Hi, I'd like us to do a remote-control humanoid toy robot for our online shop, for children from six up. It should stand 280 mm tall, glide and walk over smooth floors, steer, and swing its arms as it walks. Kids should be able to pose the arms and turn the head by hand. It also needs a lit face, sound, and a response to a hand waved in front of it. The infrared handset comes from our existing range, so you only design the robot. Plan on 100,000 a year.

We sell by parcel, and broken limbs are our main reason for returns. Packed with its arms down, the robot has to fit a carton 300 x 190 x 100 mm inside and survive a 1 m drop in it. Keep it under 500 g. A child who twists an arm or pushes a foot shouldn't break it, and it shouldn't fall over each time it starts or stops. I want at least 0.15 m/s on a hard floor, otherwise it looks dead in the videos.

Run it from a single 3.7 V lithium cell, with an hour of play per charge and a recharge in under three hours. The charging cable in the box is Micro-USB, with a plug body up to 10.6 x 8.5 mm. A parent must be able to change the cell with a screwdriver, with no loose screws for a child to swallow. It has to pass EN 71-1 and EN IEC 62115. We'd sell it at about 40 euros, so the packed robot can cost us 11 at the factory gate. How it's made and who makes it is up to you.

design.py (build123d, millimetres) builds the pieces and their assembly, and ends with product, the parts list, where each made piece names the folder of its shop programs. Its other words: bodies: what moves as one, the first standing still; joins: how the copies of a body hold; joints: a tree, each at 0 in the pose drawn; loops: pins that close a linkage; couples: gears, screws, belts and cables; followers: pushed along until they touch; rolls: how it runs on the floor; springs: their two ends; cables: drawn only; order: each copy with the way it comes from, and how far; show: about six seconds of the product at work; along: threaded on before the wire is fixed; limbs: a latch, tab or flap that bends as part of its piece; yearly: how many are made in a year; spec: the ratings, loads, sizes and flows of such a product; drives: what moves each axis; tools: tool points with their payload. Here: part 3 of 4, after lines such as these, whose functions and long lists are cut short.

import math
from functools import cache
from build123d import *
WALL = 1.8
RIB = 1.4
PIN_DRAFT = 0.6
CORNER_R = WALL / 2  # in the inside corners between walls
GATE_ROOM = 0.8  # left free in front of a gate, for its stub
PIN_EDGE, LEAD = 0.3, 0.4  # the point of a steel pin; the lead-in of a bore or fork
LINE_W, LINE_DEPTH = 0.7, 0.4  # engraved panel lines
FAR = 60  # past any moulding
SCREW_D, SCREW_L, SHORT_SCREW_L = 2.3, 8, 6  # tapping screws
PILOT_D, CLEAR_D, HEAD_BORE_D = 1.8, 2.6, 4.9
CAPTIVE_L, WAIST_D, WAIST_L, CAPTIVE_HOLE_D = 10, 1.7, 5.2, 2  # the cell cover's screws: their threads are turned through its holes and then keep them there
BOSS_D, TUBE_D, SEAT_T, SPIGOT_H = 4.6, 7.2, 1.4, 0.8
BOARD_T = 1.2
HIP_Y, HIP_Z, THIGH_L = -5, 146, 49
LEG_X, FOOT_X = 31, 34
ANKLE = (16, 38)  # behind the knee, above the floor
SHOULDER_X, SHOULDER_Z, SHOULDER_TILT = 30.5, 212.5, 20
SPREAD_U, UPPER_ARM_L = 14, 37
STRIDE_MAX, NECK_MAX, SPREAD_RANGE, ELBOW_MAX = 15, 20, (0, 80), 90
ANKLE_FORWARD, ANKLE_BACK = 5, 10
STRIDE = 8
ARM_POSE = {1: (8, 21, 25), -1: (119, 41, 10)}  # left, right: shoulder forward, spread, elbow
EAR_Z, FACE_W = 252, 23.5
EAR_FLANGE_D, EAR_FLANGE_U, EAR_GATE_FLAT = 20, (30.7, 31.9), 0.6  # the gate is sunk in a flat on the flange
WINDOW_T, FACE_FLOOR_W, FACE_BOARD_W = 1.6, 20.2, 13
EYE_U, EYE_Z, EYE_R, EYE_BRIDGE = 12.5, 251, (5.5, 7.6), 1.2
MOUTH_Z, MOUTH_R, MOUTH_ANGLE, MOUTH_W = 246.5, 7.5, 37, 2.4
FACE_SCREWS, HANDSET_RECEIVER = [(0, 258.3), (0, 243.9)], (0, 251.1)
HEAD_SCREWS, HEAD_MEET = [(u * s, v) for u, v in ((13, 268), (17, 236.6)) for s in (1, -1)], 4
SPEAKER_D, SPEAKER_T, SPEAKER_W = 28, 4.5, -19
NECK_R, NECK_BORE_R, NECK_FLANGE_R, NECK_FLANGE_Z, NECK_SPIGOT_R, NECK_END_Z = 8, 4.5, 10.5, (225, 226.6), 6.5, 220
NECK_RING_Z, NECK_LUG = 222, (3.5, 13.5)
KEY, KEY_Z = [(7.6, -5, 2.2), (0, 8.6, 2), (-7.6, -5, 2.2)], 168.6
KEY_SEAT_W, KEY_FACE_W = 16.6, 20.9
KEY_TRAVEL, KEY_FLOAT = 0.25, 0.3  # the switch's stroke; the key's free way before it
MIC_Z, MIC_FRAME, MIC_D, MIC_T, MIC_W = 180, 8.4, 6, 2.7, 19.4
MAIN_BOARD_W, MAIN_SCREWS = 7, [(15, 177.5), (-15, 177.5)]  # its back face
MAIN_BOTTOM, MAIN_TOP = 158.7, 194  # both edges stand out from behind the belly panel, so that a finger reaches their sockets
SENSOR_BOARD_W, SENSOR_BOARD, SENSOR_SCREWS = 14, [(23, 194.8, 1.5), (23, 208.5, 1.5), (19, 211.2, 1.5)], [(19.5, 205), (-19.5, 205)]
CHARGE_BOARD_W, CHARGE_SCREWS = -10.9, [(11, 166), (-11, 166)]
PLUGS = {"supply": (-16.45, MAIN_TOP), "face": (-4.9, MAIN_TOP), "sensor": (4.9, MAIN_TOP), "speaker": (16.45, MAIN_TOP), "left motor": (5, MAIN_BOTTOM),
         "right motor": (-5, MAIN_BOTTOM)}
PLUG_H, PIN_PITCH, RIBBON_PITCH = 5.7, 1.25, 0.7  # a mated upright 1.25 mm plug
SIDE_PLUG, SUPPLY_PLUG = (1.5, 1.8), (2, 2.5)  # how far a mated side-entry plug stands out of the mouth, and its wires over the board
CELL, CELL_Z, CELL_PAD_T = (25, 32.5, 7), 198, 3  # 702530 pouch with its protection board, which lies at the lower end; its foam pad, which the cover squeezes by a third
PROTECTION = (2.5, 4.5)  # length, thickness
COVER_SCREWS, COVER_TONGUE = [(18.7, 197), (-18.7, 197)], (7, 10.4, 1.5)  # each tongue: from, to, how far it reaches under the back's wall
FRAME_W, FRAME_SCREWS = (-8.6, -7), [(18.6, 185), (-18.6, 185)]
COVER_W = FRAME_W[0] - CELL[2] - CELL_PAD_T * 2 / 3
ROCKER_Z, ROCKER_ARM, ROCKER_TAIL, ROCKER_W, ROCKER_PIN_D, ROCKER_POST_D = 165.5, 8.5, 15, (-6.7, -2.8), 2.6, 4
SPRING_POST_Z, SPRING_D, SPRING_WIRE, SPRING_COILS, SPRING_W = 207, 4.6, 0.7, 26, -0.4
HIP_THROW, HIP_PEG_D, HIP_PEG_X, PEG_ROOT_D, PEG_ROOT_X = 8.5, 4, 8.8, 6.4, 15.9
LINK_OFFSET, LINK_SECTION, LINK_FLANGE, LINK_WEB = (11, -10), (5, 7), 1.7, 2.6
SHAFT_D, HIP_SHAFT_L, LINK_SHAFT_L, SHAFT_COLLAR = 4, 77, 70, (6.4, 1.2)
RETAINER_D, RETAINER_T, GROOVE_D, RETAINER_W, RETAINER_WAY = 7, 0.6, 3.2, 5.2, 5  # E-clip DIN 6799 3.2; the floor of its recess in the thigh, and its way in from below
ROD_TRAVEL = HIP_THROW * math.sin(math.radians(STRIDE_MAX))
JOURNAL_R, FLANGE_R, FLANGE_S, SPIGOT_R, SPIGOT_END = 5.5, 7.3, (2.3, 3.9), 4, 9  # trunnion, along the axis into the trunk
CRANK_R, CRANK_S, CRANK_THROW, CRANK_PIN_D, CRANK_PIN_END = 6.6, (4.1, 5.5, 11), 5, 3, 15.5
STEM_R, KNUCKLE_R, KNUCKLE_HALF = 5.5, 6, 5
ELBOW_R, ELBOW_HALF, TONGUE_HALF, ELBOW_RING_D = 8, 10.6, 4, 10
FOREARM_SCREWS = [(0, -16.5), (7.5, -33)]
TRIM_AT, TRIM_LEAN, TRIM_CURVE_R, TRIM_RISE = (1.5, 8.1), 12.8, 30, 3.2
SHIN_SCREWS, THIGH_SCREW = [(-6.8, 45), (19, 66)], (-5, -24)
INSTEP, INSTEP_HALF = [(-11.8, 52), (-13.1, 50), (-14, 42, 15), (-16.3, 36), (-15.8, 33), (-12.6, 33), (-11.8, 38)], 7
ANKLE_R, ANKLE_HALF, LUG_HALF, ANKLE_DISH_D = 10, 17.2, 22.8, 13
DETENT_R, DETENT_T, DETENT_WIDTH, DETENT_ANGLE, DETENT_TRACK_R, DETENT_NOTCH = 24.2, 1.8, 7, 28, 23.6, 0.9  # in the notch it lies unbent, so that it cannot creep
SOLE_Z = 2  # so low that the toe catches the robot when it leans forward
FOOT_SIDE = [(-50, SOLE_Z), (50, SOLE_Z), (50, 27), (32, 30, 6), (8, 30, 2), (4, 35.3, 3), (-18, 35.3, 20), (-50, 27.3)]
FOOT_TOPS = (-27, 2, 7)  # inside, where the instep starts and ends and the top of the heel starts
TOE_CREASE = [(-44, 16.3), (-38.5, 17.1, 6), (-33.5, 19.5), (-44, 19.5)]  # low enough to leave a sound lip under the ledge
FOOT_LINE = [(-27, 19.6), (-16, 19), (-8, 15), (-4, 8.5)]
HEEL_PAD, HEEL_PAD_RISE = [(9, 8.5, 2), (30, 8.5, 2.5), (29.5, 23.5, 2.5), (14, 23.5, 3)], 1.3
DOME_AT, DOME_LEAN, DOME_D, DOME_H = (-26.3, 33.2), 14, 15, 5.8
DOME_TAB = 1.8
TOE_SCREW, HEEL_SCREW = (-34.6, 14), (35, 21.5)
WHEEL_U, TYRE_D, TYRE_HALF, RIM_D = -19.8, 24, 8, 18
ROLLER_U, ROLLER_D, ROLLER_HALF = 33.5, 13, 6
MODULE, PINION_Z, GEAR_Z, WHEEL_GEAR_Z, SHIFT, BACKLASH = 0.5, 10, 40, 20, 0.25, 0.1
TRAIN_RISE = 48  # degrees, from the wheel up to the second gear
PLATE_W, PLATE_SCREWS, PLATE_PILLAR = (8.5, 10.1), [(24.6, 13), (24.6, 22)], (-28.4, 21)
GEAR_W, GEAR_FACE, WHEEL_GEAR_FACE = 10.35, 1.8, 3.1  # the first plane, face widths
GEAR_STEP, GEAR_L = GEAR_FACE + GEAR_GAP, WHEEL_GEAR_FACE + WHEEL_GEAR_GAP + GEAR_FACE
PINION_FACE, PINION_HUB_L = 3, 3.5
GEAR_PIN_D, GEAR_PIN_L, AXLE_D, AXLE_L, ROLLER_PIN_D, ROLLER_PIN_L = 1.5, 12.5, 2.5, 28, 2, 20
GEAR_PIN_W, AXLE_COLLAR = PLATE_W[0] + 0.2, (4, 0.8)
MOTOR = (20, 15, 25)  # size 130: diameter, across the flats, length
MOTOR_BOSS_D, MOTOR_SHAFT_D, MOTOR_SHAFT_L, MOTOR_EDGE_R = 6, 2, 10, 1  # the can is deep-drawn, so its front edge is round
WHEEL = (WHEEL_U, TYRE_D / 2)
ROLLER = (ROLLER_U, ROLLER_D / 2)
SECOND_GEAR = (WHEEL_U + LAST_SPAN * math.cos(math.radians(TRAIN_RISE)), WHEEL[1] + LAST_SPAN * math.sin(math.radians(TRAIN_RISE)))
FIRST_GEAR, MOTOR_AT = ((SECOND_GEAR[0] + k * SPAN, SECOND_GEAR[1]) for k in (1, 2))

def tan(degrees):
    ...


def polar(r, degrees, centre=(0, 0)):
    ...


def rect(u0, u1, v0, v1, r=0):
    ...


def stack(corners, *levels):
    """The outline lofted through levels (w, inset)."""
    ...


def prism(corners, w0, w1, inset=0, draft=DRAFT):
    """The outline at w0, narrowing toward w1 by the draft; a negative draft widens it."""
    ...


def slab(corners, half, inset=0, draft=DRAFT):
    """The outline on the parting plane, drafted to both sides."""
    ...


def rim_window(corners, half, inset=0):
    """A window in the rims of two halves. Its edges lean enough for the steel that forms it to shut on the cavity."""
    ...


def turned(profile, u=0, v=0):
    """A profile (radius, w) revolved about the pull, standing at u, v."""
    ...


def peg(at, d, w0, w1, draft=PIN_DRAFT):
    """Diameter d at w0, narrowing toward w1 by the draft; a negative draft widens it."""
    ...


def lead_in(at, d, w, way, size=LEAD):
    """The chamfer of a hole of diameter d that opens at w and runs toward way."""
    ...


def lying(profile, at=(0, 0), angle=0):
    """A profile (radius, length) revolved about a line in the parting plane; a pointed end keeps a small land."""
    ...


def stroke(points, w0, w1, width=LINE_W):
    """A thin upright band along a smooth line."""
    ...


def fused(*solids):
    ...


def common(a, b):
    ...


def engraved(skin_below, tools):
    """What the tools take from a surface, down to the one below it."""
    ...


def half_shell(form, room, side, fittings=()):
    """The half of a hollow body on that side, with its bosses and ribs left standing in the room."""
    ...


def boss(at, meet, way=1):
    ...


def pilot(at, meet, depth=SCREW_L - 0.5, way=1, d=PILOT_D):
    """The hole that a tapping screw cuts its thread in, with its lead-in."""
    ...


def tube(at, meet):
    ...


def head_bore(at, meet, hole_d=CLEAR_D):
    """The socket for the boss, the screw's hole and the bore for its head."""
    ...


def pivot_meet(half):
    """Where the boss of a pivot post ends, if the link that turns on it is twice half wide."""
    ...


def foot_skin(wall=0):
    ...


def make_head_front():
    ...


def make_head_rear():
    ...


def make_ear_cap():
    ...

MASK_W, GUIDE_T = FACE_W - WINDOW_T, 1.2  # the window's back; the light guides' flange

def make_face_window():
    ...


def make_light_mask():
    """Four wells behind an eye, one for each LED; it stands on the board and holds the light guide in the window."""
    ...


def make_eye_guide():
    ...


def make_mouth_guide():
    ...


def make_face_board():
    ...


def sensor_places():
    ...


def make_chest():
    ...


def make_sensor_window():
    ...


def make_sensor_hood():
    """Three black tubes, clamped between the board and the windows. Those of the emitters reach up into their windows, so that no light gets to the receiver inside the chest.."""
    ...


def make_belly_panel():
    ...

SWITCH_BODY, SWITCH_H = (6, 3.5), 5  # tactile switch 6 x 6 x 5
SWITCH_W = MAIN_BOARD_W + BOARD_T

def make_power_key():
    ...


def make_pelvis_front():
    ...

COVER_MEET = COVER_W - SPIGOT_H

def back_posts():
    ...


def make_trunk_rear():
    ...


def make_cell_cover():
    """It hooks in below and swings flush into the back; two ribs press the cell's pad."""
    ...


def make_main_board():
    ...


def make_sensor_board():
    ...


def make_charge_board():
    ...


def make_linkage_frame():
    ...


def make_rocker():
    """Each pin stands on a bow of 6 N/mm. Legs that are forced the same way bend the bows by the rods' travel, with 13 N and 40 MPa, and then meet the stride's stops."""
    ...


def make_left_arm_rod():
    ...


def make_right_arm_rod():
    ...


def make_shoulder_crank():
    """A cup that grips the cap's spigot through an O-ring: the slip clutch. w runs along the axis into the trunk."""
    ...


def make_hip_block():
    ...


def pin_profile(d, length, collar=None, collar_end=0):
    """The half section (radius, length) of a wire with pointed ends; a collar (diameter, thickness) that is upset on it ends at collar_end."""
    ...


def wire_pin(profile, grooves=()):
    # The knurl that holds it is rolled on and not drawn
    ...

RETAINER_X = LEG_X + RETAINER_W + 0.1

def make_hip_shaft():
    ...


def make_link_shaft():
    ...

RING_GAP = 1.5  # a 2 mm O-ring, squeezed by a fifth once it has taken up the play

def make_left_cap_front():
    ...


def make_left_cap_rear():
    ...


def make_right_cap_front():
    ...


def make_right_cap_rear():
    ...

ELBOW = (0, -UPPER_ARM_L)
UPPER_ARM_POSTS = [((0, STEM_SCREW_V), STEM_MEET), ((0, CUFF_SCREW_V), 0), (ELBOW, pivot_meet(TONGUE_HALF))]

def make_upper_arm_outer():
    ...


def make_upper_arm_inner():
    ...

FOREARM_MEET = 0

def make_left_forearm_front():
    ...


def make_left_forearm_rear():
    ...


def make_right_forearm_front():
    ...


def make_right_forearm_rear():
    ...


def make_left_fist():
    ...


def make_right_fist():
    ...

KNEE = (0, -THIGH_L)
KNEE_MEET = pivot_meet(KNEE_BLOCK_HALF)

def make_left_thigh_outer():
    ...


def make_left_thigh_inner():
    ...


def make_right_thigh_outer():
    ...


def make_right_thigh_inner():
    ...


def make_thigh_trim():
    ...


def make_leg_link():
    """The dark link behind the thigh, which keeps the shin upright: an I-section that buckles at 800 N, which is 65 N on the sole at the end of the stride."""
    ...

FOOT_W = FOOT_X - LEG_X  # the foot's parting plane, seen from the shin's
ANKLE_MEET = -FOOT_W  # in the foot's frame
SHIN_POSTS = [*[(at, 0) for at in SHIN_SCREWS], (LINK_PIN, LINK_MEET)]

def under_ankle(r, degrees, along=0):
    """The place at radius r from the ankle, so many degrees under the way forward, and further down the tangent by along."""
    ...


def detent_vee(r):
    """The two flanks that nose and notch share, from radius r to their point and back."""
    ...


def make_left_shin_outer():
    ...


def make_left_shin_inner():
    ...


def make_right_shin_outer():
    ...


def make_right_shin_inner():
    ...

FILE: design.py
# ---- Foot
TOE_MEET = -TYRE_HALF - 1
FOOT_POSTS = [(TOE_SCREW, TOE_MEET), (HEEL_SCREW, 0)]
PIN_BOSS_W = {FIRST_GEAR: GEAR_W + GEAR_STEP + GEAR_L + 0.2, SECOND_GEAR: GEAR_W + GEAR_L + 0.2}


@cache
def foot_form(wall=0):
    return common(foot_skin(wall), slab(FOOT_SIDE, 30, wall, PIN_DRAFT))


@cache
def foot_room():
    """The inside of the foot, rounded where the sides meet the sole, the instep and the top of the heel."""
    room = foot_form(WALL)
    room = room.fillet(CORNER_R, [edge for edge in room.edges() if (edge @ 0.5).Y < SOLE_Z + WALL + 0.5 and abs((edge @ 0.5).Z) > WALL])
    toe, instep, step, heel = (common(room, prism(rect(u0, u1, 0, FAR), -FAR, FAR, 0, 0)) for u0, u1 in zip((-FAR, *FOOT_TOPS), (*FOOT_TOPS, FAR)))

    def rounded(span):
        top = span.faces().filter_by(lambda face: face.normal_at().Y > 0.8)
        rims = [edge for edge in span.edges() if sum(edge in face.edges() for face in top) == 1 and edge.geom_type == GeomType.BSPLINE]
        return span.fillet(CORNER_R, [edge for edge in rims if edge.bounding_box().size.X > 0.1])

    return fused(toe, rounded(instep), step, rounded(heel))


def dome_place():
    return Pos(*DOME_AT) * Rot(0, 0, DOME_LEAN)


def foot_notches():
    """Open below for wheel and roller, and above for shin, instep, detent and dome."""
    r = DOME_D / 2 + 0.1
    dome = [dome_place() * lying([(0, -6), (r, -6), (r, 3), (0, 4)], angle=90), dome_place() * slab(rect(-2.65, 2.65, -3.15, -1.45), DOME_D / 2 + DOME_TAB + GATE_ROOM)]
    return [rim_window(rect(WHEEL_U - 10, WHEEL_U + 10, 0, 9), TYRE_HALF + 0.45), rim_window(rect(ROLLER_U - 6.7, ROLLER_U + 6.7, 0, 5.2), ROLLER_HALF + 0.4),
            rim_window(rect(ANKLE[0] - ANKLE_R - 1.1, ANKLE[0] + ANKLE_R + 1.1, 26.9, 51), ANKLE_HALF), rim_window(rect(-17.3, -6.9, 30.6, 40), INSTEP_HALF + FOOT_W + 0.3), *dome]


def ankle_lug(side):
    w0, w1 = side * ANKLE_HALF, side * LUG_HALF
    r, dish = ANKLE_R, ANKLE_DISH_D / 2
    lug = turned([(0, w0), (r, w0), (r - 0.1, w1 - side * 2.6), (r - 1.6, w1), (dish + 0.6, w1), (dish, w1 - side * 1.3), (0, w1 - side * 1.3)], *ANKLE)
    web = prism([(ANKLE[0] - r + 0.5, 25), (ANKLE[0] + r - 0.5, 25), (ANKLE[0] + 7, 35), (ANKLE[0] - 7, 35)], w0, side * 20.4)
    return [lug, web]


def foot_blank(side, fittings):
    dome_seat = dome_place() * prism(rect(-4.2, 4.2, -4.5, 0), 0, side * 25, 0, -PIN_DRAFT)
    roller_boss = prism(rect(ROLLER_U - 2.1, ROLLER_U + 2.1, SOLE_Z - 2, ROLLER[1] + 2.2, 2), side * (ROLLER_HALF + 0.4), side * 25, 0, -PIN_DRAFT)
    pad = common(foot_skin(-HEEL_PAD_RISE), stack(HEEL_PAD, (side * 18, -1.5), (side * 25, 1.5)))
    foot = half_shell(foot_form().fuse(*ankle_lug(side)).fuse(pad), foot_room(), side, [dome_seat, roller_boss, *fittings])
    foot = foot.cut(*foot_notches(), peg(ROLLER, ROLLER_PIN_D + 0.1, side * (ROLLER_PIN_L / 2 + 0.2), 0, -PIN_DRAFT))
    foot = foot.cut(lead_in(ROLLER, ROLLER_PIN_D + 0.2, side * (ROLLER_HALF + 0.4), side, 0.3))
    foot = foot.cut(*engraved(foot_skin(0.6), [slab(TOE_CREASE, 22, 0, -PIN_DRAFT)]))
    return foot.cut(*engraved(foot_skin(LINE_DEPTH), [stroke(FOOT_LINE, side * 12, side * 30)]))


def make_left_foot_outer():
    with BuildPart() as foot:
        pin_bosses = [peg(at, GEAR_PIN_D + 1.9, w, 25, -PIN_DRAFT) for at, w in PIN_BOSS_W.items()]
        add(foot_blank(1, [*[boss(*post) for post in FOOT_POSTS], *[boss(at, PLATE_W[1]) for at in PLATE_SCREWS], *pin_bosses, peg(PLATE_PILLAR, 3.6, PLATE_W[1], 25, -PIN_DRAFT)]))
        add([peg(ANKLE, BOSS_D, ANKLE_MEET, ANKLE_HALF + 0.5, -PIN_DRAFT), peg(PLATE_PILLAR, 2, PLATE_W[1] + 0.5, PLATE_W[0], 0)])
        add([pilot(ANKLE, ANKLE_MEET, 14), pilot(TOE_SCREW, TOE_MEET, 14), pilot(HEEL_SCREW, 0, 12), *[pilot(at, PLATE_W[1]) for at in PLATE_SCREWS]], mode=Mode.SUBTRACT)
        add([peg(at, GEAR_PIN_D - 0.02, PLATE_W[1], GEAR_PIN_W + GEAR_PIN_L, 0) for at in PIN_BOSS_W], mode=Mode.SUBTRACT)
    return foot.part


AXLE_END = GEAR_W + WHEEL_GEAR_FACE


def detent_track():
    """The rib that the detent's nose rides on through the ankle's range, with the notch for the level foot."""
    first, last = DETENT_ANGLE - ANKLE_BACK - 9, DETENT_ANGLE + ANKLE_FORWARD + 3
    above, below = ([under_ankle(DETENT_TRACK_R, angle) for angle in angles] for angles in (range(first, DETENT_ANGLE - 4, 4), (last - 3, last)))
    back = [under_ankle(DETENT_TRACK_R - 2.2, angle) for angle in (last, DETENT_ANGLE, DETENT_ANGLE - ANKLE_BACK, first)]
    return prism([*above, *detent_vee(DETENT_TRACK_R), *below, *back], -FOOT_W, -25, 0, -PIN_DRAFT)


def make_left_foot_inner():
    with BuildPart() as foot:
        end = PLATE_W[0] - MOTOR[2] - 2.2
        motor_pad = turned([(2.2, end), (3.8, end), (3.9, -25), (2.1, -25)], *MOTOR_AT)  # a ring, clear of the shaft's rear end
        add(foot_blank(-1, [*[tube(*post) for post in FOOT_POSTS], peg(WHEEL, AXLE_D + 3, -TYRE_HALF - 0.45, -25, -PIN_DRAFT), motor_pad, detent_track()]))
        add(peg(ANKLE, TUBE_D, ANKLE_MEET + SPIGOT_H, -ANKLE_HALF - 1, -PIN_DRAFT))
        add([*[head_bore(*post) for post in (*FOOT_POSTS, (ANKLE, ANKLE_MEET))], peg(WHEEL, AXLE_D + 0.2, AXLE_END - AXLE_L - 0.4, -5, -PIN_DRAFT)], mode=Mode.SUBTRACT)
        add(lead_in(WHEEL, AXLE_D + 0.3, -TYRE_HALF - 0.45, -1), mode=Mode.SUBTRACT)
    return foot.part


def make_right_foot_outer():
    return mirror(make_left_foot_outer(), Plane.XY)


def make_right_foot_inner():
    return mirror(make_left_foot_inner(), Plane.XY)


def make_instep_dome():
    r = DOME_D / 2
    with BuildPart() as dome:
        with BuildSketch(Plane.XZ):
            with BuildLine():
                Polyline((r - RIB - 0.1, -0.4), (r - RIB, -3), (r, -3), (r - 0.06, 0.2))
                TangentArc((0, DOME_H), (r - 0.06, 0.2), tangent=(1, 0))
                Line((0, DOME_H), (0, DOME_H - 1.6))
                TangentArc((0, DOME_H - 1.6), (r - RIB - 0.1, -0.4), tangent=(1, 0))
            make_face()
        revolve(axis=Axis.Z)
        add([prism(rect(-2.5, 2.5, s * (r - 0.8), s * (r + DOME_TAB)), -3, -1.6) for s in (1, -1)])  # tabs, trapped between the foot's halves
    return dome.part


# ---- Foot drive: motor, pinion, two compound gears, wheel gear, axle, wheel; pins and axle run greased in moulded holes
def round_motor(more, draft):
    """The can's section, larger by more, over the length of the cradle."""
    (u, v), (d, flats, _), w = MOTOR_AT, MOTOR, PLATE_W[0]
    return common(peg(MOTOR_AT, d + 2 * more, w, w - 9, draft), prism(rect(u - d, u + d, v - flats / 2, v + flats / 2), w, w - 9, -more, draft))


def make_left_gear_plate():
    w0, w1 = PLATE_W
    with BuildPart() as plate:
        add(prism([(-26, 7.2, 2), (27, 7.2, 2), (27, 25.5, 2), (20, 27.6), (1, 27.6), (-22, 26.8, 3), (-31.8, 22, 2), (-31.8, 17, 2)], w0, w1))
        add(round_motor(1.45, PIN_DRAFT).cut(round_motor(0.1, -PIN_DRAFT)))  # the motor's cradle
        floor, around = plate.faces().filter_by_position(Axis.Z, w0 - 0.01, w0 + 0.01).sort_by(SortBy.AREA)
        fillet([*floor.edges(), *around.inner_wires()[0].edges()], (w1 - w0) / 2)
        add(peg(FIRST_GEAR, GEAR_PIN_D + 2.4, w1, GEAR_W + GEAR_STEP - 0.15))  # holds the first gear in its plane
        with BuildSketch(Plane.XY.offset(w0)):
            for at, d in [(WHEEL, AXLE_D + 0.2), (MOTOR_AT, MOTOR_BOSS_D + 0.15), (PLATE_PILLAR, 2.15), *[(at, CLEAR_D) for at in PLATE_SCREWS]]:
                with Locations(at):
                    Circle(d / 2)
        extrude(amount=w1 - w0, mode=Mode.SUBTRACT)
        add([peg(at, GEAR_PIN_D + 0.1, w0, GEAR_W + GEAR_STEP, -PIN_DRAFT) for at in (FIRST_GEAR, SECOND_GEAR)], mode=Mode.SUBTRACT)
        add([lead_in(WHEEL, AXLE_D + 0.2, w0, 1, 0.3), lead_in(FIRST_GEAR, GEAR_PIN_D + 0.15, GEAR_W + GEAR_STEP - 0.15, -1, 0.3), lead_in(SECOND_GEAR, GEAR_PIN_D + 0.1, w1, -1, 0.3)],
            mode=Mode.SUBTRACT)
    return plate.part


def make_right_gear_plate():
    return mirror(make_left_gear_plate(), Plane.XY)


def teeth(count, shift):
    """An involute gear's outline, 20 degrees, with a tooth on +u."""
    pitch = MODULE * count / 2
    base, tip, root = pitch * math.cos(math.radians(20)), pitch + MODULE * (1 + shift), pitch - MODULE * (1.25 - shift)

    def half_angle(r):
        a = math.acos(min(base / r, 1))
        return math.degrees((MODULE * (math.pi / 2 + 2 * shift * tan(20)) - BACKLASH / 2) / (2 * pitch) + tan(20) - math.radians(20) - math.tan(a) + a)

    start, edges = max(base, root), []
    for k in range(count):
        centre = 360 * k / count
        rising, falling = ([polar(r, centre + way * half_angle(r)) for r in (start, (start + tip) / 2, tip)] for way in (-1, 1))
        feet = [polar(root, centre + half_angle(start)), polar(root, centre + 360 / count - half_angle(start))]
        edges += [Edge.make_three_point_arc(*rising), Edge.make_line(rising[2], falling[2]), Edge.make_three_point_arc(*falling[::-1]), Edge.make_line(*feet)]
        if start > root:
            edges += [Edge.make_line(falling[0], feet[0]), Edge.make_line(feet[1], polar(start, centre + 360 / count - half_angle(start)))]
    return Face(Wire(edges))


def make_motor_pinion():
    with BuildPart() as gear:
        extrude(teeth(PINION_Z, SHIFT), amount=PINION_FACE, dir=(0, 0, 1))
        add(peg((0, 0), MODULE * (PINION_Z - 2.5 + 2 * SHIFT) - 0.1, 0, -PINION_HUB_L))
        Hole((MOTOR_SHAFT_D - 0.05) / 2)  # pressed on the shaft's knurl, until the ram meets the shaft's end
        add(lead_in((0, 0), MOTOR_SHAFT_D - 0.05, -PINION_HUB_L, 1, 0.3), mode=Mode.SUBTRACT)
    return gear.part


def make_wheel_gear():
    with BuildPart() as gear:
        extrude(teeth(WHEEL_GEAR_Z, -SHIFT), amount=WHEEL_GEAR_FACE, dir=(0, 0, 1))
        Hole((AXLE_D - 0.05) / 2)  # pressed on the axle's knurl, until the ram meets the axle's end
        add(lead_in((0, 0), AXLE_D - 0.05, 0, 1, 0.3), mode=Mode.SUBTRACT)
    return gear.part


def make_compound_gear():
    with BuildPart() as gear:
        extrude(teeth(PINION_Z, SHIFT), amount=GEAR_L - GEAR_FACE, dir=(0, 0, 1))
        extrude(Pos(0, 0, GEAR_L - GEAR_FACE) * teeth(GEAR_Z, -SHIFT), amount=GEAR_FACE, dir=(0, 0, 1))
        Hole((GEAR_PIN_D + 0.15) / 2)
        add(lead_in((0, 0), GEAR_PIN_D + 0.15, GEAR_L, -1, 0.3), mode=Mode.SUBTRACT)
    return gear.part


GEAR_PIN = pin_profile(GEAR_PIN_D, GEAR_PIN_L)
HUB_END = TYRE_HALF + 0.15
AXLE = pin_profile(AXLE_D, AXLE_L, AXLE_COLLAR, AXLE_L - AXLE_END + HUB_END)


def make_gear_pin():
    return wire_pin(GEAR_PIN)


def spool(d, half, bore, rim_draft, rounded=False):
    """A wheel with a hub, a rim and a web in the middle. A web that carries torque is rounded into both by half its thickness."""
    r, hub, web = d / 2, bore / 2 + 1.5, 0.8
    side = [(bore / 2, 2.5), (bore / 2 + (half - 2) * tan(PIN_DRAFT), half + 0.15), (hub, half + 0.15), (hub + 0.12, web), (r - 1.62, web), (r - 1.5, half), (r - 0.4, half),
            (r - rim_draft, half - 0.4)]
    with BuildPart() as wheel:
        with BuildSketch(Plane.XZ) as half_section:
            Polygon(*[(a, -b) for a, b in side], *([(r, 0)] if rim_draft else []), *side[::-1], align=None)
            if rounded:
                fillet([corner for corner in half_section.vertices() if math.isclose(abs(corner.Y), web)], web)
        revolve(axis=Axis.Z)
    return wheel.part


def make_drive_wheel():
    """It is pressed up to the axle's collar."""
    seat = HUB_END - AXLE_COLLAR[1]
    with BuildPart() as wheel:
        add(spool(RIM_D, TYRE_HALF, AXLE_D - 0.04, 0.08, rounded=True))
        add([peg((0, 0), 2 * AXLE_COLLAR[0], seat, HUB_END + 1, 0), lead_in((0, 0), AXLE_D + 0.05, seat, -1, 0.3)], mode=Mode.SUBTRACT)
    return wheel.part


def make_heel_roller():
    return spool(ROLLER_D, ROLLER_HALF, ROLLER_PIN_D + 0.2, 0.06)


def make_tyre():
    with BuildPart() as tyre:
        with BuildSketch(Plane.XY.offset(-TYRE_HALF + 0.2)):
            Circle(TYRE_D / 2)
            Circle(RIM_D / 2 - 0.2, mode=Mode.SUBTRACT)  # stretched over the rim
            with PolarLocations(TYRE_D / 2, 24, 7.5):
                Rectangle(1, 1, mode=Mode.SUBTRACT)
        extrude(amount=2 * TYRE_HALF - 0.4)
    return tyre.part


def make_wheel_axle():
    return wire_pin(AXLE)


LIFT = HIP_THROW * math.sin(math.radians(STRIDE))
ROCK = math.degrees(math.asin(LIFT / ROCKER_ARM))
SWING, SWING_MAX = (math.degrees(math.asin(lift * math.cos(math.radians(SHOULDER_TILT)) / CRANK_THROW)) for lift in (LIFT, ROD_TRAVEL))

TAIL_PIN = Vector(*polar(ROCKER_TAIL, 90 + ROCK, (0, ROCKER_Z)), SPRING_W)
SPRING_POST = Vector(0, SPRING_POST_Z, SPRING_W)
SPRING_WAY = (SPRING_POST - TAIL_PIN).normalized()
# Inside its hooks, which bear on the far faces of the pins, the spring is 25.3 long when free and 29.3 as fitted: 1.4 N/mm, 9 to 10 N with its initial tension
SPRING_FREE = round((SPRING_COILS + 1) * SPRING_WIRE + 2 * (SPRING_D - 2 * SPRING_WIRE), 1)
SPRING_L = round((SPRING_POST - TAIL_PIN).length + ROCKER_PIN_D, 1)


def make_centring_spring():
    with BuildPart() as spring:
        with BuildSketch():
            Circle(SPRING_D / 2)
            Circle(SPRING_D / 2 - SPRING_WIRE, mode=Mode.SUBTRACT)
        extrude(amount=SPRING_L)
    return spring.part


def tapping_screw(length, point=1.8):
    r, head = SCREW_D / 2, 2.2
    return turned([(0, -length), (0.25, -length), (r, point - length), (r, 0), (head, 0), (head, 1.1), (1.45, 1.9), (0, 1.9)])


def make_screw():
    return tapping_screw(SCREW_L)


def make_short_screw():
    return tapping_screw(SHORT_SCREW_L)


def make_cover_screw():
    r, waist = SCREW_D / 2, WAIST_D / 2
    with BuildPart() as screw:
        add(tapping_screw(CAPTIVE_L, 0.6))
        add(turned([(waist, 0), (r + 0.1, 0), (r + 0.1, -WAIST_L), (waist, -WAIST_L)]), mode=Mode.SUBTRACT)
    return screw.part


def o_ring(bore, cord):
    # A friction ring, drawn round and into the faces that squeeze it; nothing is sealed
    with BuildPart() as ring:
        Torus((bore + cord) / 2, cord / 2)
    return ring.part


def make_roller_pin():
    with BuildPart() as pin:
        Cylinder(ROLLER_PIN_D / 2, ROLLER_PIN_L, align=(Align.CENTER, Align.CENTER, Align.MIN))
        chamfer(pin.edges().filter_by(GeomType.CIRCLE), ROLLER_PIN_D / 10)
    return pin.part


def make_shaft_retainer():
    with BuildPart() as clip:
        with BuildSketch():
            Circle(RETAINER_D / 2)
            Circle(GROOVE_D / 2, mode=Mode.SUBTRACT)
            Rectangle(RETAINER_D, 0.85 * GROOVE_D, align=(Align.MIN, Align.CENTER), mode=Mode.SUBTRACT)
        extrude(amount=RETAINER_T)
    return clip.part


def make_motor_can():
    d, flats, length = MOTOR
    with BuildPart() as can:
        with BuildSketch():
            Circle(d / 2)
            Rectangle(d, flats, mode=Mode.INTERSECT)
        extrude(amount=-length)
        fillet(can.edges().group_by(Axis.Z)[-1], MOTOR_EDGE_R)
        add([peg((0, 0), MOTOR_BOSS_D, 0, 1.6, 0), peg((0, 0), 10, -length, -length - 2, 0)])
        add(peg((0, 0), MOTOR_SHAFT_D + 0.06, -length, 2, 0), mode=Mode.SUBTRACT)
    return can.part


def make_motor_rotor():
    r, rear = MOTOR_SHAFT_D / 2, 0.1 - MOTOR[2]
    return turned([(0, rear), (r, rear), (r, MOTOR_SHAFT_L - PIN_EDGE), (r - PIN_EDGE, MOTOR_SHAFT_L), (0, MOTOR_SHAFT_L)])


def make_cell():
    with BuildPart() as cell:
        (width, length, thickness), (board_l, board_t) = CELL, PROTECTION
        with Locations((0, board_l / 2)):
            Box(width, length - board_l, thickness, align=(Align.CENTER, Align.CENTER, Align.MAX))
        fillet(cell.edges().filter_by(Axis.Y), 1.5)
        with Locations((0, -length / 2, (board_t - thickness) / 2)):
            Box(width - 0.4, board_l, board_t, align=(Align.CENTER, Align.MIN, Align.MAX))
    return cell.part


def make_cell_pad():
    with BuildPart() as pad:
        with BuildSketch():
            RectangleRounded(CELL[0] - 6, CELL[1] - 10, 2)
        extrude(amount=CELL_PAD_T)  # as cut: drawn into cell and cover by what they squeeze
    return pad.part


def make_speaker():
    r = SPEAKER_D / 2
    return turned([(0, 0.8), (r - 2, 0.8), (r - 1.5, 0), (r, 0), (r, 2.4), (8, 2.8), (7.5, SPEAKER_T), (0, SPEAKER_T)])


def make_microphone():
    return peg((0, 0), MIC_D, 0, -MIC_T, 0)


def make_switch_body():
    side, height = SWITCH_BODY
    with BuildPart() as switch:
        Box(side, side, height, align=(Align.CENTER, Align.CENTER, Align.MIN))
        add(peg((0, 0), 3.6, 1.5 - KEY_TRAVEL, height, 0), mode=Mode.SUBTRACT)
    return switch.part


def make_switch_plunger():
    return peg((0, 0), 3.5, 1.5, SWITCH_H, 0)


# ---- Where everything stands
FRONT, SIDE, FLIP = Plane.XZ.location, Plane.YZ.location, Rot(180, 0, 0)
SIDES = (1, -1)  # left, right


def shoulder(s, forward=0):
    return Pos(s * SHOULDER_X, 0, SHOULDER_Z) * Rot(0, -s * SHOULDER_TILT, 0) * Rot(-forward, 0, 0)


def cap(s):
    return shoulder(s, ARM_POSE[s][0])


def inward(s, frame, depth=0):
    """On the shoulder's axis, with w pointing into the trunk."""
    return frame * Plane((-s * depth, 0, 0), x_dir=(0, -1, 0), z_dir=(-s, 0, 0)).location


def upper(s):
    return cap(s) * Pos(s * SPREAD_U, 0, 0) * Rot(0, -s * ARM_POSE[s][1], 0)


def upper_shell(s):
    return upper(s) * Rot(0, 0, 90 - 90 * s) * SIDE


def forearm(s):
    return upper(s) * Pos(0, 0, -UPPER_ARM_L) * Rot(-ARM_POSE[s][2], 0, 0)


def thigh(s):
    return Pos(s * LEG_X, HIP_Y, HIP_Z) * Rot(s * STRIDE, 0, 0) * SIDE


def link(s):
    return Pos(0, *LINK_OFFSET) * thigh(s)


def shin(s, x=LEG_X):
    return Pos(s * x, HIP_Y + s * THIGH_L * math.sin(math.radians(STRIDE)), 0) * SIDE


def foot(s):
    return shin(s, FOOT_X)


def outward(s, at, w, turn=0):
    """A place in a left limb's frame, or its mirror image, with w pointing outward."""
    return Pos(*at, s * w) * Rot(0, 0, turn) * (FLIP if s < 0 else Pos())


def screwed(at, meet, s=1):
    """The place of a post's screw."""
    return outward(s, at, meet - SEAT_T) * FLIP


def on_board(at, w):
    return FRONT * Pos(*at, w) * FLIP


def meshing(angle, line, driver, driven):
    """How a gear with `driven` teeth stands when its mate stands at angle, and their centres lie along line."""
    return line + 180 + 180 / driven - (angle - line) * driver / driven


SECOND_TURN = meshing(0, TRAIN_RISE, WHEEL_GEAR_Z, PINION_Z)
FIRST_TURN = meshing(SECOND_TURN, 0, GEAR_Z, PINION_Z)
PINION_TURN = meshing(FIRST_TURN, 0, GEAR_Z, PINION_Z)
STAND = THIGH_L * (1 - math.cos(math.radians(STRIDE)))  # how far the trunk sinks in the stride
UP = Pos(0, 0, -STAND)
TRUNK = UP * FRONT

if __name__ == "__main__":
    screw, short_screw = make_screw(), make_short_screw()
    ear_cap, eye_guide, light_mask, sensor_window, crank = make_ear_cap(), make_eye_guide(), make_light_mask(), make_sensor_window(), make_shoulder_crank()
    upper_outer, upper_inner, trim, leg_link, dome = make_upper_arm_outer(), make_upper_arm_inner(), make_thigh_trim(), make_leg_link(), make_instep_dome()
    can, rotor, pinion, gear, wheel_gear = make_motor_can(), make_motor_rotor(), make_motor_pinion(), make_compound_gear(), make_wheel_gear()
    axle, wheel, tyre, roller, retainer = make_wheel_axle(), make_drive_wheel(), make_tyre(), make_heel_roller(), make_shaft_retainer()
    gear_pin, roller_pin, clutch_ring, hinge_ring, cover_screw = make_gear_pin(), make_roller_pin(), o_ring(2 * SPIGOT_R, 1.5), o_ring(5, 2), make_cover_screw()
    hips = UP * Pos(0, HIP_Y, HIP_Z) * SIDE
    assembly = Compound(children=[
        TRUNK * make_trunk_rear(),  # Trunk rear-1
        TRUNK * make_chest(),  # Chest-1
        TRUNK * make_belly_panel(),  # Belly panel-1
        TRUNK * make_pelvis_front(),  # Pelvis front-1
        *[TRUNK * screwed(*post) * screw for post in back_posts()],  # Trunk screw
        *[TRUNK * Pos(*place) * sensor_window for place in sensor_places()],  # Sensor window
        TRUNK * make_sensor_hood(),  # Sensor hood-1
        TRUNK * Pos(0, 0, SENSOR_BOARD_W) * make_sensor_board(),  # Sensor board-1
        TRUNK * Pos(0, 0, MAIN_BOARD_W) * make_main_board(),  # Main board-1
        TRUNK * Pos(0, 0, CHARGE_BOARD_W - BOARD_T) * make_charge_board(),  # Charge board-1
        *[UP * on_board(at, SENSOR_BOARD_W) * short_screw for at in SENSOR_SCREWS],  # Board screw
        *[UP * on_board(at, MAIN_BOARD_W) * short_screw for at in MAIN_SCREWS],  # Board screw
        *[TRUNK * Pos(*at, CHARGE_BOARD_W) * short_screw for at in CHARGE_SCREWS],  # Board screw
        *[UP * on_board(at, FACE_BOARD_W) * short_screw for at in FACE_SCREWS],  # Board screw
        TRUNK * make_power_key(),  # Power key-1
        TRUNK * Pos(0, KEY_Z, SWITCH_W) * make_switch_body(),  # Switch body-1
        TRUNK * Pos(0, KEY_Z, SWITCH_W) * make_switch_plunger(),  # Switch plunger-1
        TRUNK * Pos(0, MIC_Z, MIC_W) * make_microphone(),  # Microphone-1
        TRUNK * Pos(0, CELL_Z, FRAME_W[0]) * make_cell(),  # Cell-1
        TRUNK * Pos(0, CELL_Z, COVER_W - CELL_PAD_T / 6) * make_cell_pad(),  # Cell pad-1
        TRUNK * make_cell_cover(),  # Cell cover-1
        *[TRUNK * screwed(at, COVER_MEET) * cover_screw for at in COVER_SCREWS],  # Cover screw
        TRUNK * make_linkage_frame(),  # Linkage frame-1
        *[TRUNK * Pos(*at, FRAME_W[1]) * screw for at in FRAME_SCREWS],  # Frame screw
        TRUNK * Pos(0, ROCKER_Z) * Rot(0, 0, ROCK) * make_rocker(),  # Rocker-1
        TRUNK * Plane(TAIL_PIN - SPRING_WAY * (ROCKER_PIN_D / 2), z_dir=SPRING_WAY).location * make_centring_spring(),  # Centring spring-1
        TRUNK * Pos(0, LIFT) * make_left_arm_rod(),  # Left arm rod-1
        TRUNK * Pos(0, -LIFT) * make_right_arm_rod(),  # Right arm rod-1
        hips * make_hip_block(),  # Hip block-1
        hips * Pos(0, 0, -HIP_SHAFT_L / 2) * make_hip_shaft(),  # Hip shaft-1
        hips * Pos(*LINK_OFFSET, -LINK_SHAFT_L / 2) * make_link_shaft(),  # Link shaft-1
        *[hips * outward(s, (0, 0), RETAINER_X, 90 + s * STRIDE) * retainer for s in SIDES],  # Shaft retainer
        TRUNK * make_head_front(),  # Head front-1
        TRUNK * make_head_rear(),  # Head rear-1
        *[TRUNK * screwed(at, HEAD_MEET) * screw for at in HEAD_SCREWS],  # Head screw
        *[UP * Pos(s * EAR_FLANGE_U[0], 0, EAR_Z) * Rot(0, 90 * s, 0) * ear_cap for s in SIDES],  # Ear cap
        TRUNK * make_face_window(),  # Face window-1
        *[TRUNK * Pos(s * EYE_U, EYE_Z, FACE_BOARD_W + BOARD_T) * light_mask for s in SIDES],  # Light mask
        *[TRUNK * Pos(s * EYE_U, EYE_Z, MASK_W) * eye_guide for s in SIDES],  # Eye guide
        TRUNK * Pos(0, MOUTH_Z, MASK_W) * make_mouth_guide(),  # Mouth guide-1
        TRUNK * Pos(0, 0, FACE_BOARD_W) * make_face_board(),  # Face board-1
        TRUNK * Pos(0, EAR_Z, SPEAKER_W) * make_speaker(),  # Speaker-1
        UP * Pos(0, 0, NECK_RING_Z) * o_ring(2 * NECK_SPIGOT_R, 1.5),  # Neck ring-1
        *[UP * inward(s, shoulder(s, s * SWING)) * crank for s in SIDES],  # Shoulder crank
        *[UP * inward(s, cap(s), CRANK_S[0] + 1.4) * clutch_ring for s in SIDES],  # Clutch ring
        UP * cap(1) * FRONT * make_left_cap_front(),  # Left cap front-1
        UP * cap(1) * FRONT * make_left_cap_rear(),  # Left cap rear-1
        UP * cap(-1) * FRONT * make_right_cap_front(),  # Right cap front-1
        UP * cap(-1) * FRONT * make_right_cap_rear(),  # Right cap rear-1
        *[UP * cap(s) * FRONT * screwed((s * SPREAD_U, 0), pivot_meet(KNUCKLE_HALF)) * screw for s in SIDES],  # Cap screw
        *[UP * cap(s) * FRONT * Pos(s * SPREAD_U, 0, KNUCKLE_HALF + RING_GAP / 2) * hinge_ring for s in SIDES],  # Spread ring
        *[UP * upper_shell(s) * upper_outer for s in SIDES],  # Upper arm outer
        *[UP * upper_shell(s) * upper_inner for s in SIDES],  # Upper arm inner
        *[UP * upper_shell(s) * screwed(*UPPER_ARM_POSTS[0]) * short_screw for s in SIDES],  # Stem screw
        *[UP * upper_shell(s) * screwed(*post) * screw for s in SIDES for post in UPPER_ARM_POSTS[1:]],  # Upper arm screw
        *[UP * upper_shell(s) * Pos(*ELBOW, TONGUE_HALF + RING_GAP / 2) * hinge_ring for s in SIDES],  # Elbow ring
        UP * forearm(1) * FRONT * make_left_forearm_front(),  # Left forearm front-1
        UP * forearm(1) * FRONT * make_left_forearm_rear(),  # Left forearm rear-1
        UP * forearm(-1) * FRONT * make_right_forearm_front(),  # Right forearm front-1
        UP * forearm(-1) * FRONT * make_right_forearm_rear(),  # Right forearm rear-1
        *[UP * forearm(s) * FRONT * screwed((s * u, v), FOREARM_MEET) * screw for s in SIDES for u, v in FOREARM_SCREWS],  # Forearm screw
        UP * forearm(1) * SIDE * make_left_fist(),  # Left fist-1
        UP * forearm(-1) * SIDE * make_right_fist(),  # Right fist-1
        UP * thigh(1) * make_left_thigh_outer(),  # Left thigh outer-1
        UP * thigh(1) * make_left_thigh_inner(),  # Left thigh inner-1
        UP * thigh(-1) * make_right_thigh_outer(),  # Right thigh outer-1
        UP * thigh(-1) * make_right_thigh_inner(),  # Right thigh inner-1
        *[UP * thigh(s) * screwed(*post, s) * screw for s in SIDES for post in ((THIGH_SCREW, 0), (KNEE, KNEE_MEET))],  # Thigh screw
        *[UP * thigh(s) * Pos(TRIM_AT[0], 0) * Rot(0, 90 - 90 * s, 0) * Pos(-TRIM_AT[0], 0) * trim for s in SIDES],  # Thigh trim
        *[UP * link(s) * leg_link for s in SIDES],  # Leg link
        shin(1) * make_left_shin_outer(),  # Left shin outer-1
        shin(1) * make_left_shin_inner(),  # Left shin inner-1
        shin(-1) * make_right_shin_outer(),  # Right shin outer-1
        shin(-1) * make_right_shin_inner(),  # Right shin inner-1
        *[shin(s) * screwed(*post, s) * screw for s in SIDES for post in SHIN_POSTS],  # Shin screw
        foot(1) * make_left_foot_outer(),  # Left foot outer-1
        foot(1) * make_left_foot_inner(),  # Left foot inner-1
        foot(-1) * make_right_foot_outer(),  # Right foot outer-1
        foot(-1) * make_right_foot_inner(),  # Right foot inner-1
        *[foot(s) * screwed(*post, s) * screw for s in SIDES for post in (*FOOT_POSTS, (ANKLE, ANKLE_MEET))],  # Foot screw
        *[foot(s) * dome_place() * Rot(-90, 0, 0) * dome for s in SIDES],  # Instep dome
        foot(1) * make_left_gear_plate(),  # Left gear plate-1
        foot(-1) * make_right_gear_plate(),  # Right gear plate-1
        *[foot(s) * outward(s, at, PLATE_W[0]) * FLIP * screw for s in SIDES for at in PLATE_SCREWS],  # Plate screw
        *[foot(s) * outward(s, MOTOR_AT, PLATE_W[0]) * can for s in SIDES],  # Motor can
        *[foot(s) * outward(s, MOTOR_AT, PLATE_W[0]) * rotor for s in SIDES],  # Motor rotor
        *[foot(s) * outward(s, MOTOR_AT, PLATE_W[0] + MOTOR_SHAFT_L - PINION_FACE, PINION_TURN) * pinion for s in SIDES],  # Motor pinion
        *[foot(s) * outward(s, at, GEAR_W + k * GEAR_STEP, turn) * gear for s in SIDES for at, k, turn in ((FIRST_GEAR, 1, FIRST_TURN), (SECOND_GEAR, 0, SECOND_TURN))],  # Compound gear
        *[foot(s) * outward(s, at, GEAR_PIN_W) * gear_pin for s in SIDES for at in (FIRST_GEAR, SECOND_GEAR)],  # Gear pin
        *[foot(s) * outward(s, WHEEL, GEAR_W) * wheel_gear for s in SIDES],  # Wheel gear
        *[foot(s) * outward(s, WHEEL, AXLE_END - AXLE_L) * axle for s in SIDES],  # Wheel axle
        *[foot(s) * outward(s, WHEEL, 0) * wheel for s in SIDES],  # Drive wheel
        *[foot(s) * Pos(*WHEEL) * tyre for s in SIDES],  # Tyre
        *[foot(s) * Pos(*ROLLER) * roller for s in SIDES],  # Heel roller
        *[foot(s) * Pos(*ROLLER, -ROLLER_PIN_L / 2) * roller_pin for s in SIDES],  # Roller pin
    ])


# ---- The product
def point(frame, *p):
    return [round(c, 3) for c in (frame * Pos(*p)).position]


def way(frame, *p):
    return [round(c, 5) for c in ((frame * Pos(*p)).position - frame.position).normalized()]


def copies(name, s, each=1):
    """The copies of a piece on the left (s = 1) or the right side, where each side has that many."""
    return [f"{name}-{k + 1 + each * (s < 0)}" for k in range(each)]


def hinge(name, on, moves, frame, at=(0, 0), axis=(0, 0, 1), **more):
    return {"name": name, "type": "hinge", "on": on, "moves": moves, "at": point(frame, *at), "axis": way(frame, *axis), **more}


def put(names, frame, w, travel=45):
    """A step of assembly: the pieces come in along the frame's w, from the side that w names."""
    return {"put": names, "from": way(frame, 0, 0, w), "travel": travel}


def made(material, finish, *names):
    return {name: {"folder": name.lower().replace(" ", "_"), "material": material, "finish": finish} for name in names}


def handed(*names):
    return [f"{hand} {name}" for name in names for hand in ("Left", "Right")]


def wire(finish, *stations, d=0.9):
    return {"d": d, "finish": finish, "through": [[body_name, point(frame, *p), way(frame, *direction)] for body_name, frame, p, direction in stations]}


def in_trunk(u, v, w, *direction):
    return ("trunk", TRUNK, (u, v, w), direction)


def plugged(name, du, toward, plug=SIDE_PLUG):
    """A wire's end in its plug at the edge of the main board; the wire runs up (toward = 1) or down there."""
    (u, v), (out, height) = PLUGS[name], plug
    return in_trunk(u + du, v + (out if v == MAIN_TOP else -out), SWITCH_W + height, 0, toward, 0)


def ribbon(pins):
    """For each core, how far it lies from the middle in the plug and in the ribbon."""
    cores = len(pins.split())
    return [((k - (cores - 1) / 2) * PIN_PITCH, (k - (cores - 1) / 2) * RIBBON_PITCH) for k in range(cores)]


WHITE, BLUE, BLACK, NATURAL = "#f4f4f6 plastic", "#1b9ad2 plastic", "#161618 plastic", "#ece8dc plastic"
MOTOR_NAME, SWITCH_NAME = "brushed DC motor size 130, 3.7 V 1 W, 5500 rpm, knurled shaft, with 100 nF capacitor", "tactile switch 6 x 6 x 5, 12 V 50 mA"
pieces = {
    **made("ABS", WHITE, "Trunk rear", "Cell cover", "Chest", "Pelvis front", "Head front", "Head rear", "Ear cap", "Upper arm outer", "Upper arm inner",
              *handed("forearm front", "forearm rear", "fist", "thigh outer", "thigh inner", "shin outer", "shin inner", "foot outer", "foot inner")),
    **made("ABS", BLUE, "Thigh trim", "Instep dome", *handed("cap front", "cap rear")),
    **made("ABS", "#2b2b2d plastic", "Belly panel", "Power key"),
    **made("ABS", BLACK, "Light mask", "Sensor hood", "Linkage frame", "Hip block", "Drive wheel", *handed("gear plate")),
    **made("PC", "#0c0c0e plastic", "Face window", "Sensor window"), **made("PC", "#1596e6 plastic", "Eye guide"), **made("PC", "white plastic", "Mouth guide"),
    **made("acetal (POM)", NATURAL, "Rocker", "Shoulder crank", "Compound gear", *handed("arm rod")), **made("acetal (POM)", BLACK, "Heel roller", "Leg link"),
    **made("PA6", NATURAL, "Motor pinion", "Wheel gear"), **made("TPE", "black rubber", "Tyre"),
    **made("FR4", "green plastic", "Main board", "Sensor board", "Charge board", "Face board"),
    **made("steel C45", "nickel", "Wheel axle", "Hip shaft", "Link shaft", "Gear pin"),
    **made("stainless steel 304", "stainless steel", "Centring spring"), **made("foam", "dark grey foam", "Cell pad"),
    **{name: {"bought": f"TAPPING {SCREW_D}x{SCREW_L}"} for name in ("Trunk screw", "Frame screw", "Head screw", "Cap screw", "Forearm screw", "Thigh screw", "Shin screw",
                                                                       "Foot screw", "Plate screw", "Upper arm screw")},
    "Cover screw": {"bought": f"captive pan-head tapping screw {SCREW_D} x {CAPTIVE_L}, waisted shank", "material": "steel", "finish": "zinc steel", "grams": 0.4,
                    "threads": [{"male": True, "d": SCREW_D, "pitch": -1, "from": [0, 0, -WAIST_L], "to": [0, 0, -CAPTIVE_L]}]},
    **{name: {"bought": f"TAPPING {SCREW_D}x{SHORT_SCREW_L}"} for name in ("Board screw", "Stem screw")},
    "Neck ring": {"bought": "ORING 13x1.5"}, "Clutch ring": {"bought": "ORING 8x1.5"}, "Spread ring": {"bought": "ORING 5x2"}, "Elbow ring": {"bought": "ORING 5x2"},
    "Roller pin": {"bought": f"ISO2338 {ROLLER_PIN_D}x{ROLLER_PIN_L}"}, "Shaft retainer": {"bought": f"DIN6799 {GROOVE_D}"},
    "Motor can": {"bought": MOTOR_NAME, "material": "steel", "finish": "zinc steel", "grams": 16},
    "Motor rotor": {"bought": MOTOR_NAME, "material": "steel", "finish": "steel", "grams": 0.8},
    # The thermistor works on the cell's own protection board, so that the lead has two cores
    "Cell": {"bought": "lithium polymer cell 702530, 3.7 V 500 mAh, with protection circuit and thermistor, lead with 2 mm plug", "finish": "aluminium", "grams": 11},
    "Speaker": {"bought": "speaker 28 mm, 8 ohm 0.5 W", "finish": "black plastic", "grams": 5},
    "Microphone": {"bought": "electret microphone 6 x 2.7 mm, 3 V", "finish": "black felt", "grams": 0.3},
    "Switch body": {"bought": SWITCH_NAME, "finish": "black plastic", "grams": 0.2}, "Switch plunger": {"bought": SWITCH_NAME, "finish": "black plastic", "grams": 0.05},
}

bodies = {
    "trunk": ["Trunk rear-1"], "key": ["Power key-1", "Switch plunger-1"], "rocker": ["Rocker-1"],
    "head": ["Head front-1", "Head rear-1", *copies("Head screw", 1, 4), *copies("Ear cap", 1, 2), "Face window-1", *copies("Light mask", 1, 2), *copies("Eye guide", 1, 2),
             "Mouth guide-1", "Face board-1", "Board screw-7", "Board screw-8", "Speaker-1", "Neck ring-1"],
}
joints = [
    hinge("neck", "trunk", "head", UP, (0, 0, NECK_FLANGE_Z[1] + 1), range=[-NECK_MAX, NECK_MAX], holds_by=["Neck ring-1", "Trunk rear-1"]),
    {"name": "power key", "type": "slide", "on": "trunk", "moves": "key", "at": point(TRUNK, 0, KEY_Z, KEY_SEAT_W), "axis": [0, 1, 0], "range": [0, KEY_TRAVEL],
     "holds_by": ["Switch plunger-1", "Switch body-1"]},
    hinge("rocker", "trunk", "rocker", TRUNK, (0, ROCKER_Z, sum(ROCKER_W) / 2), range=[-STRIDE_MAX - ROCK, STRIDE_MAX - ROCK]),
]
joins = [
    *[[name, "Chest-1", "glue"] for name in copies("Sensor window", 1, 3)], ["Microphone-1", "Belly panel-1", "glue"], ["Switch body-1", "Main board-1", "solder"],
    ["Speaker-1", "Head rear-1", "glue"],
    *[[name, "Face window-1", "glue"] for name in (*copies("Eye guide", 1, 2), "Mouth guide-1")], *[[f"Light mask-{k}", f"Eye guide-{k}", "glue"] for k in (1, 2)],
    ["Hip shaft-1", "Hip block-1", "press"], ["Link shaft-1", "Hip block-1", "press"], *[[name, "Hip shaft-1", "snap"] for name in copies("Shaft retainer", 1, 2)],
    ["Cell pad-1", "Cell-1", "glue"],  # the pad is self-adhesive
]
loops, couples, followers, limbs, drives, tools, wheels, cables, groups = [], [], [], [], [], [], [], [], []
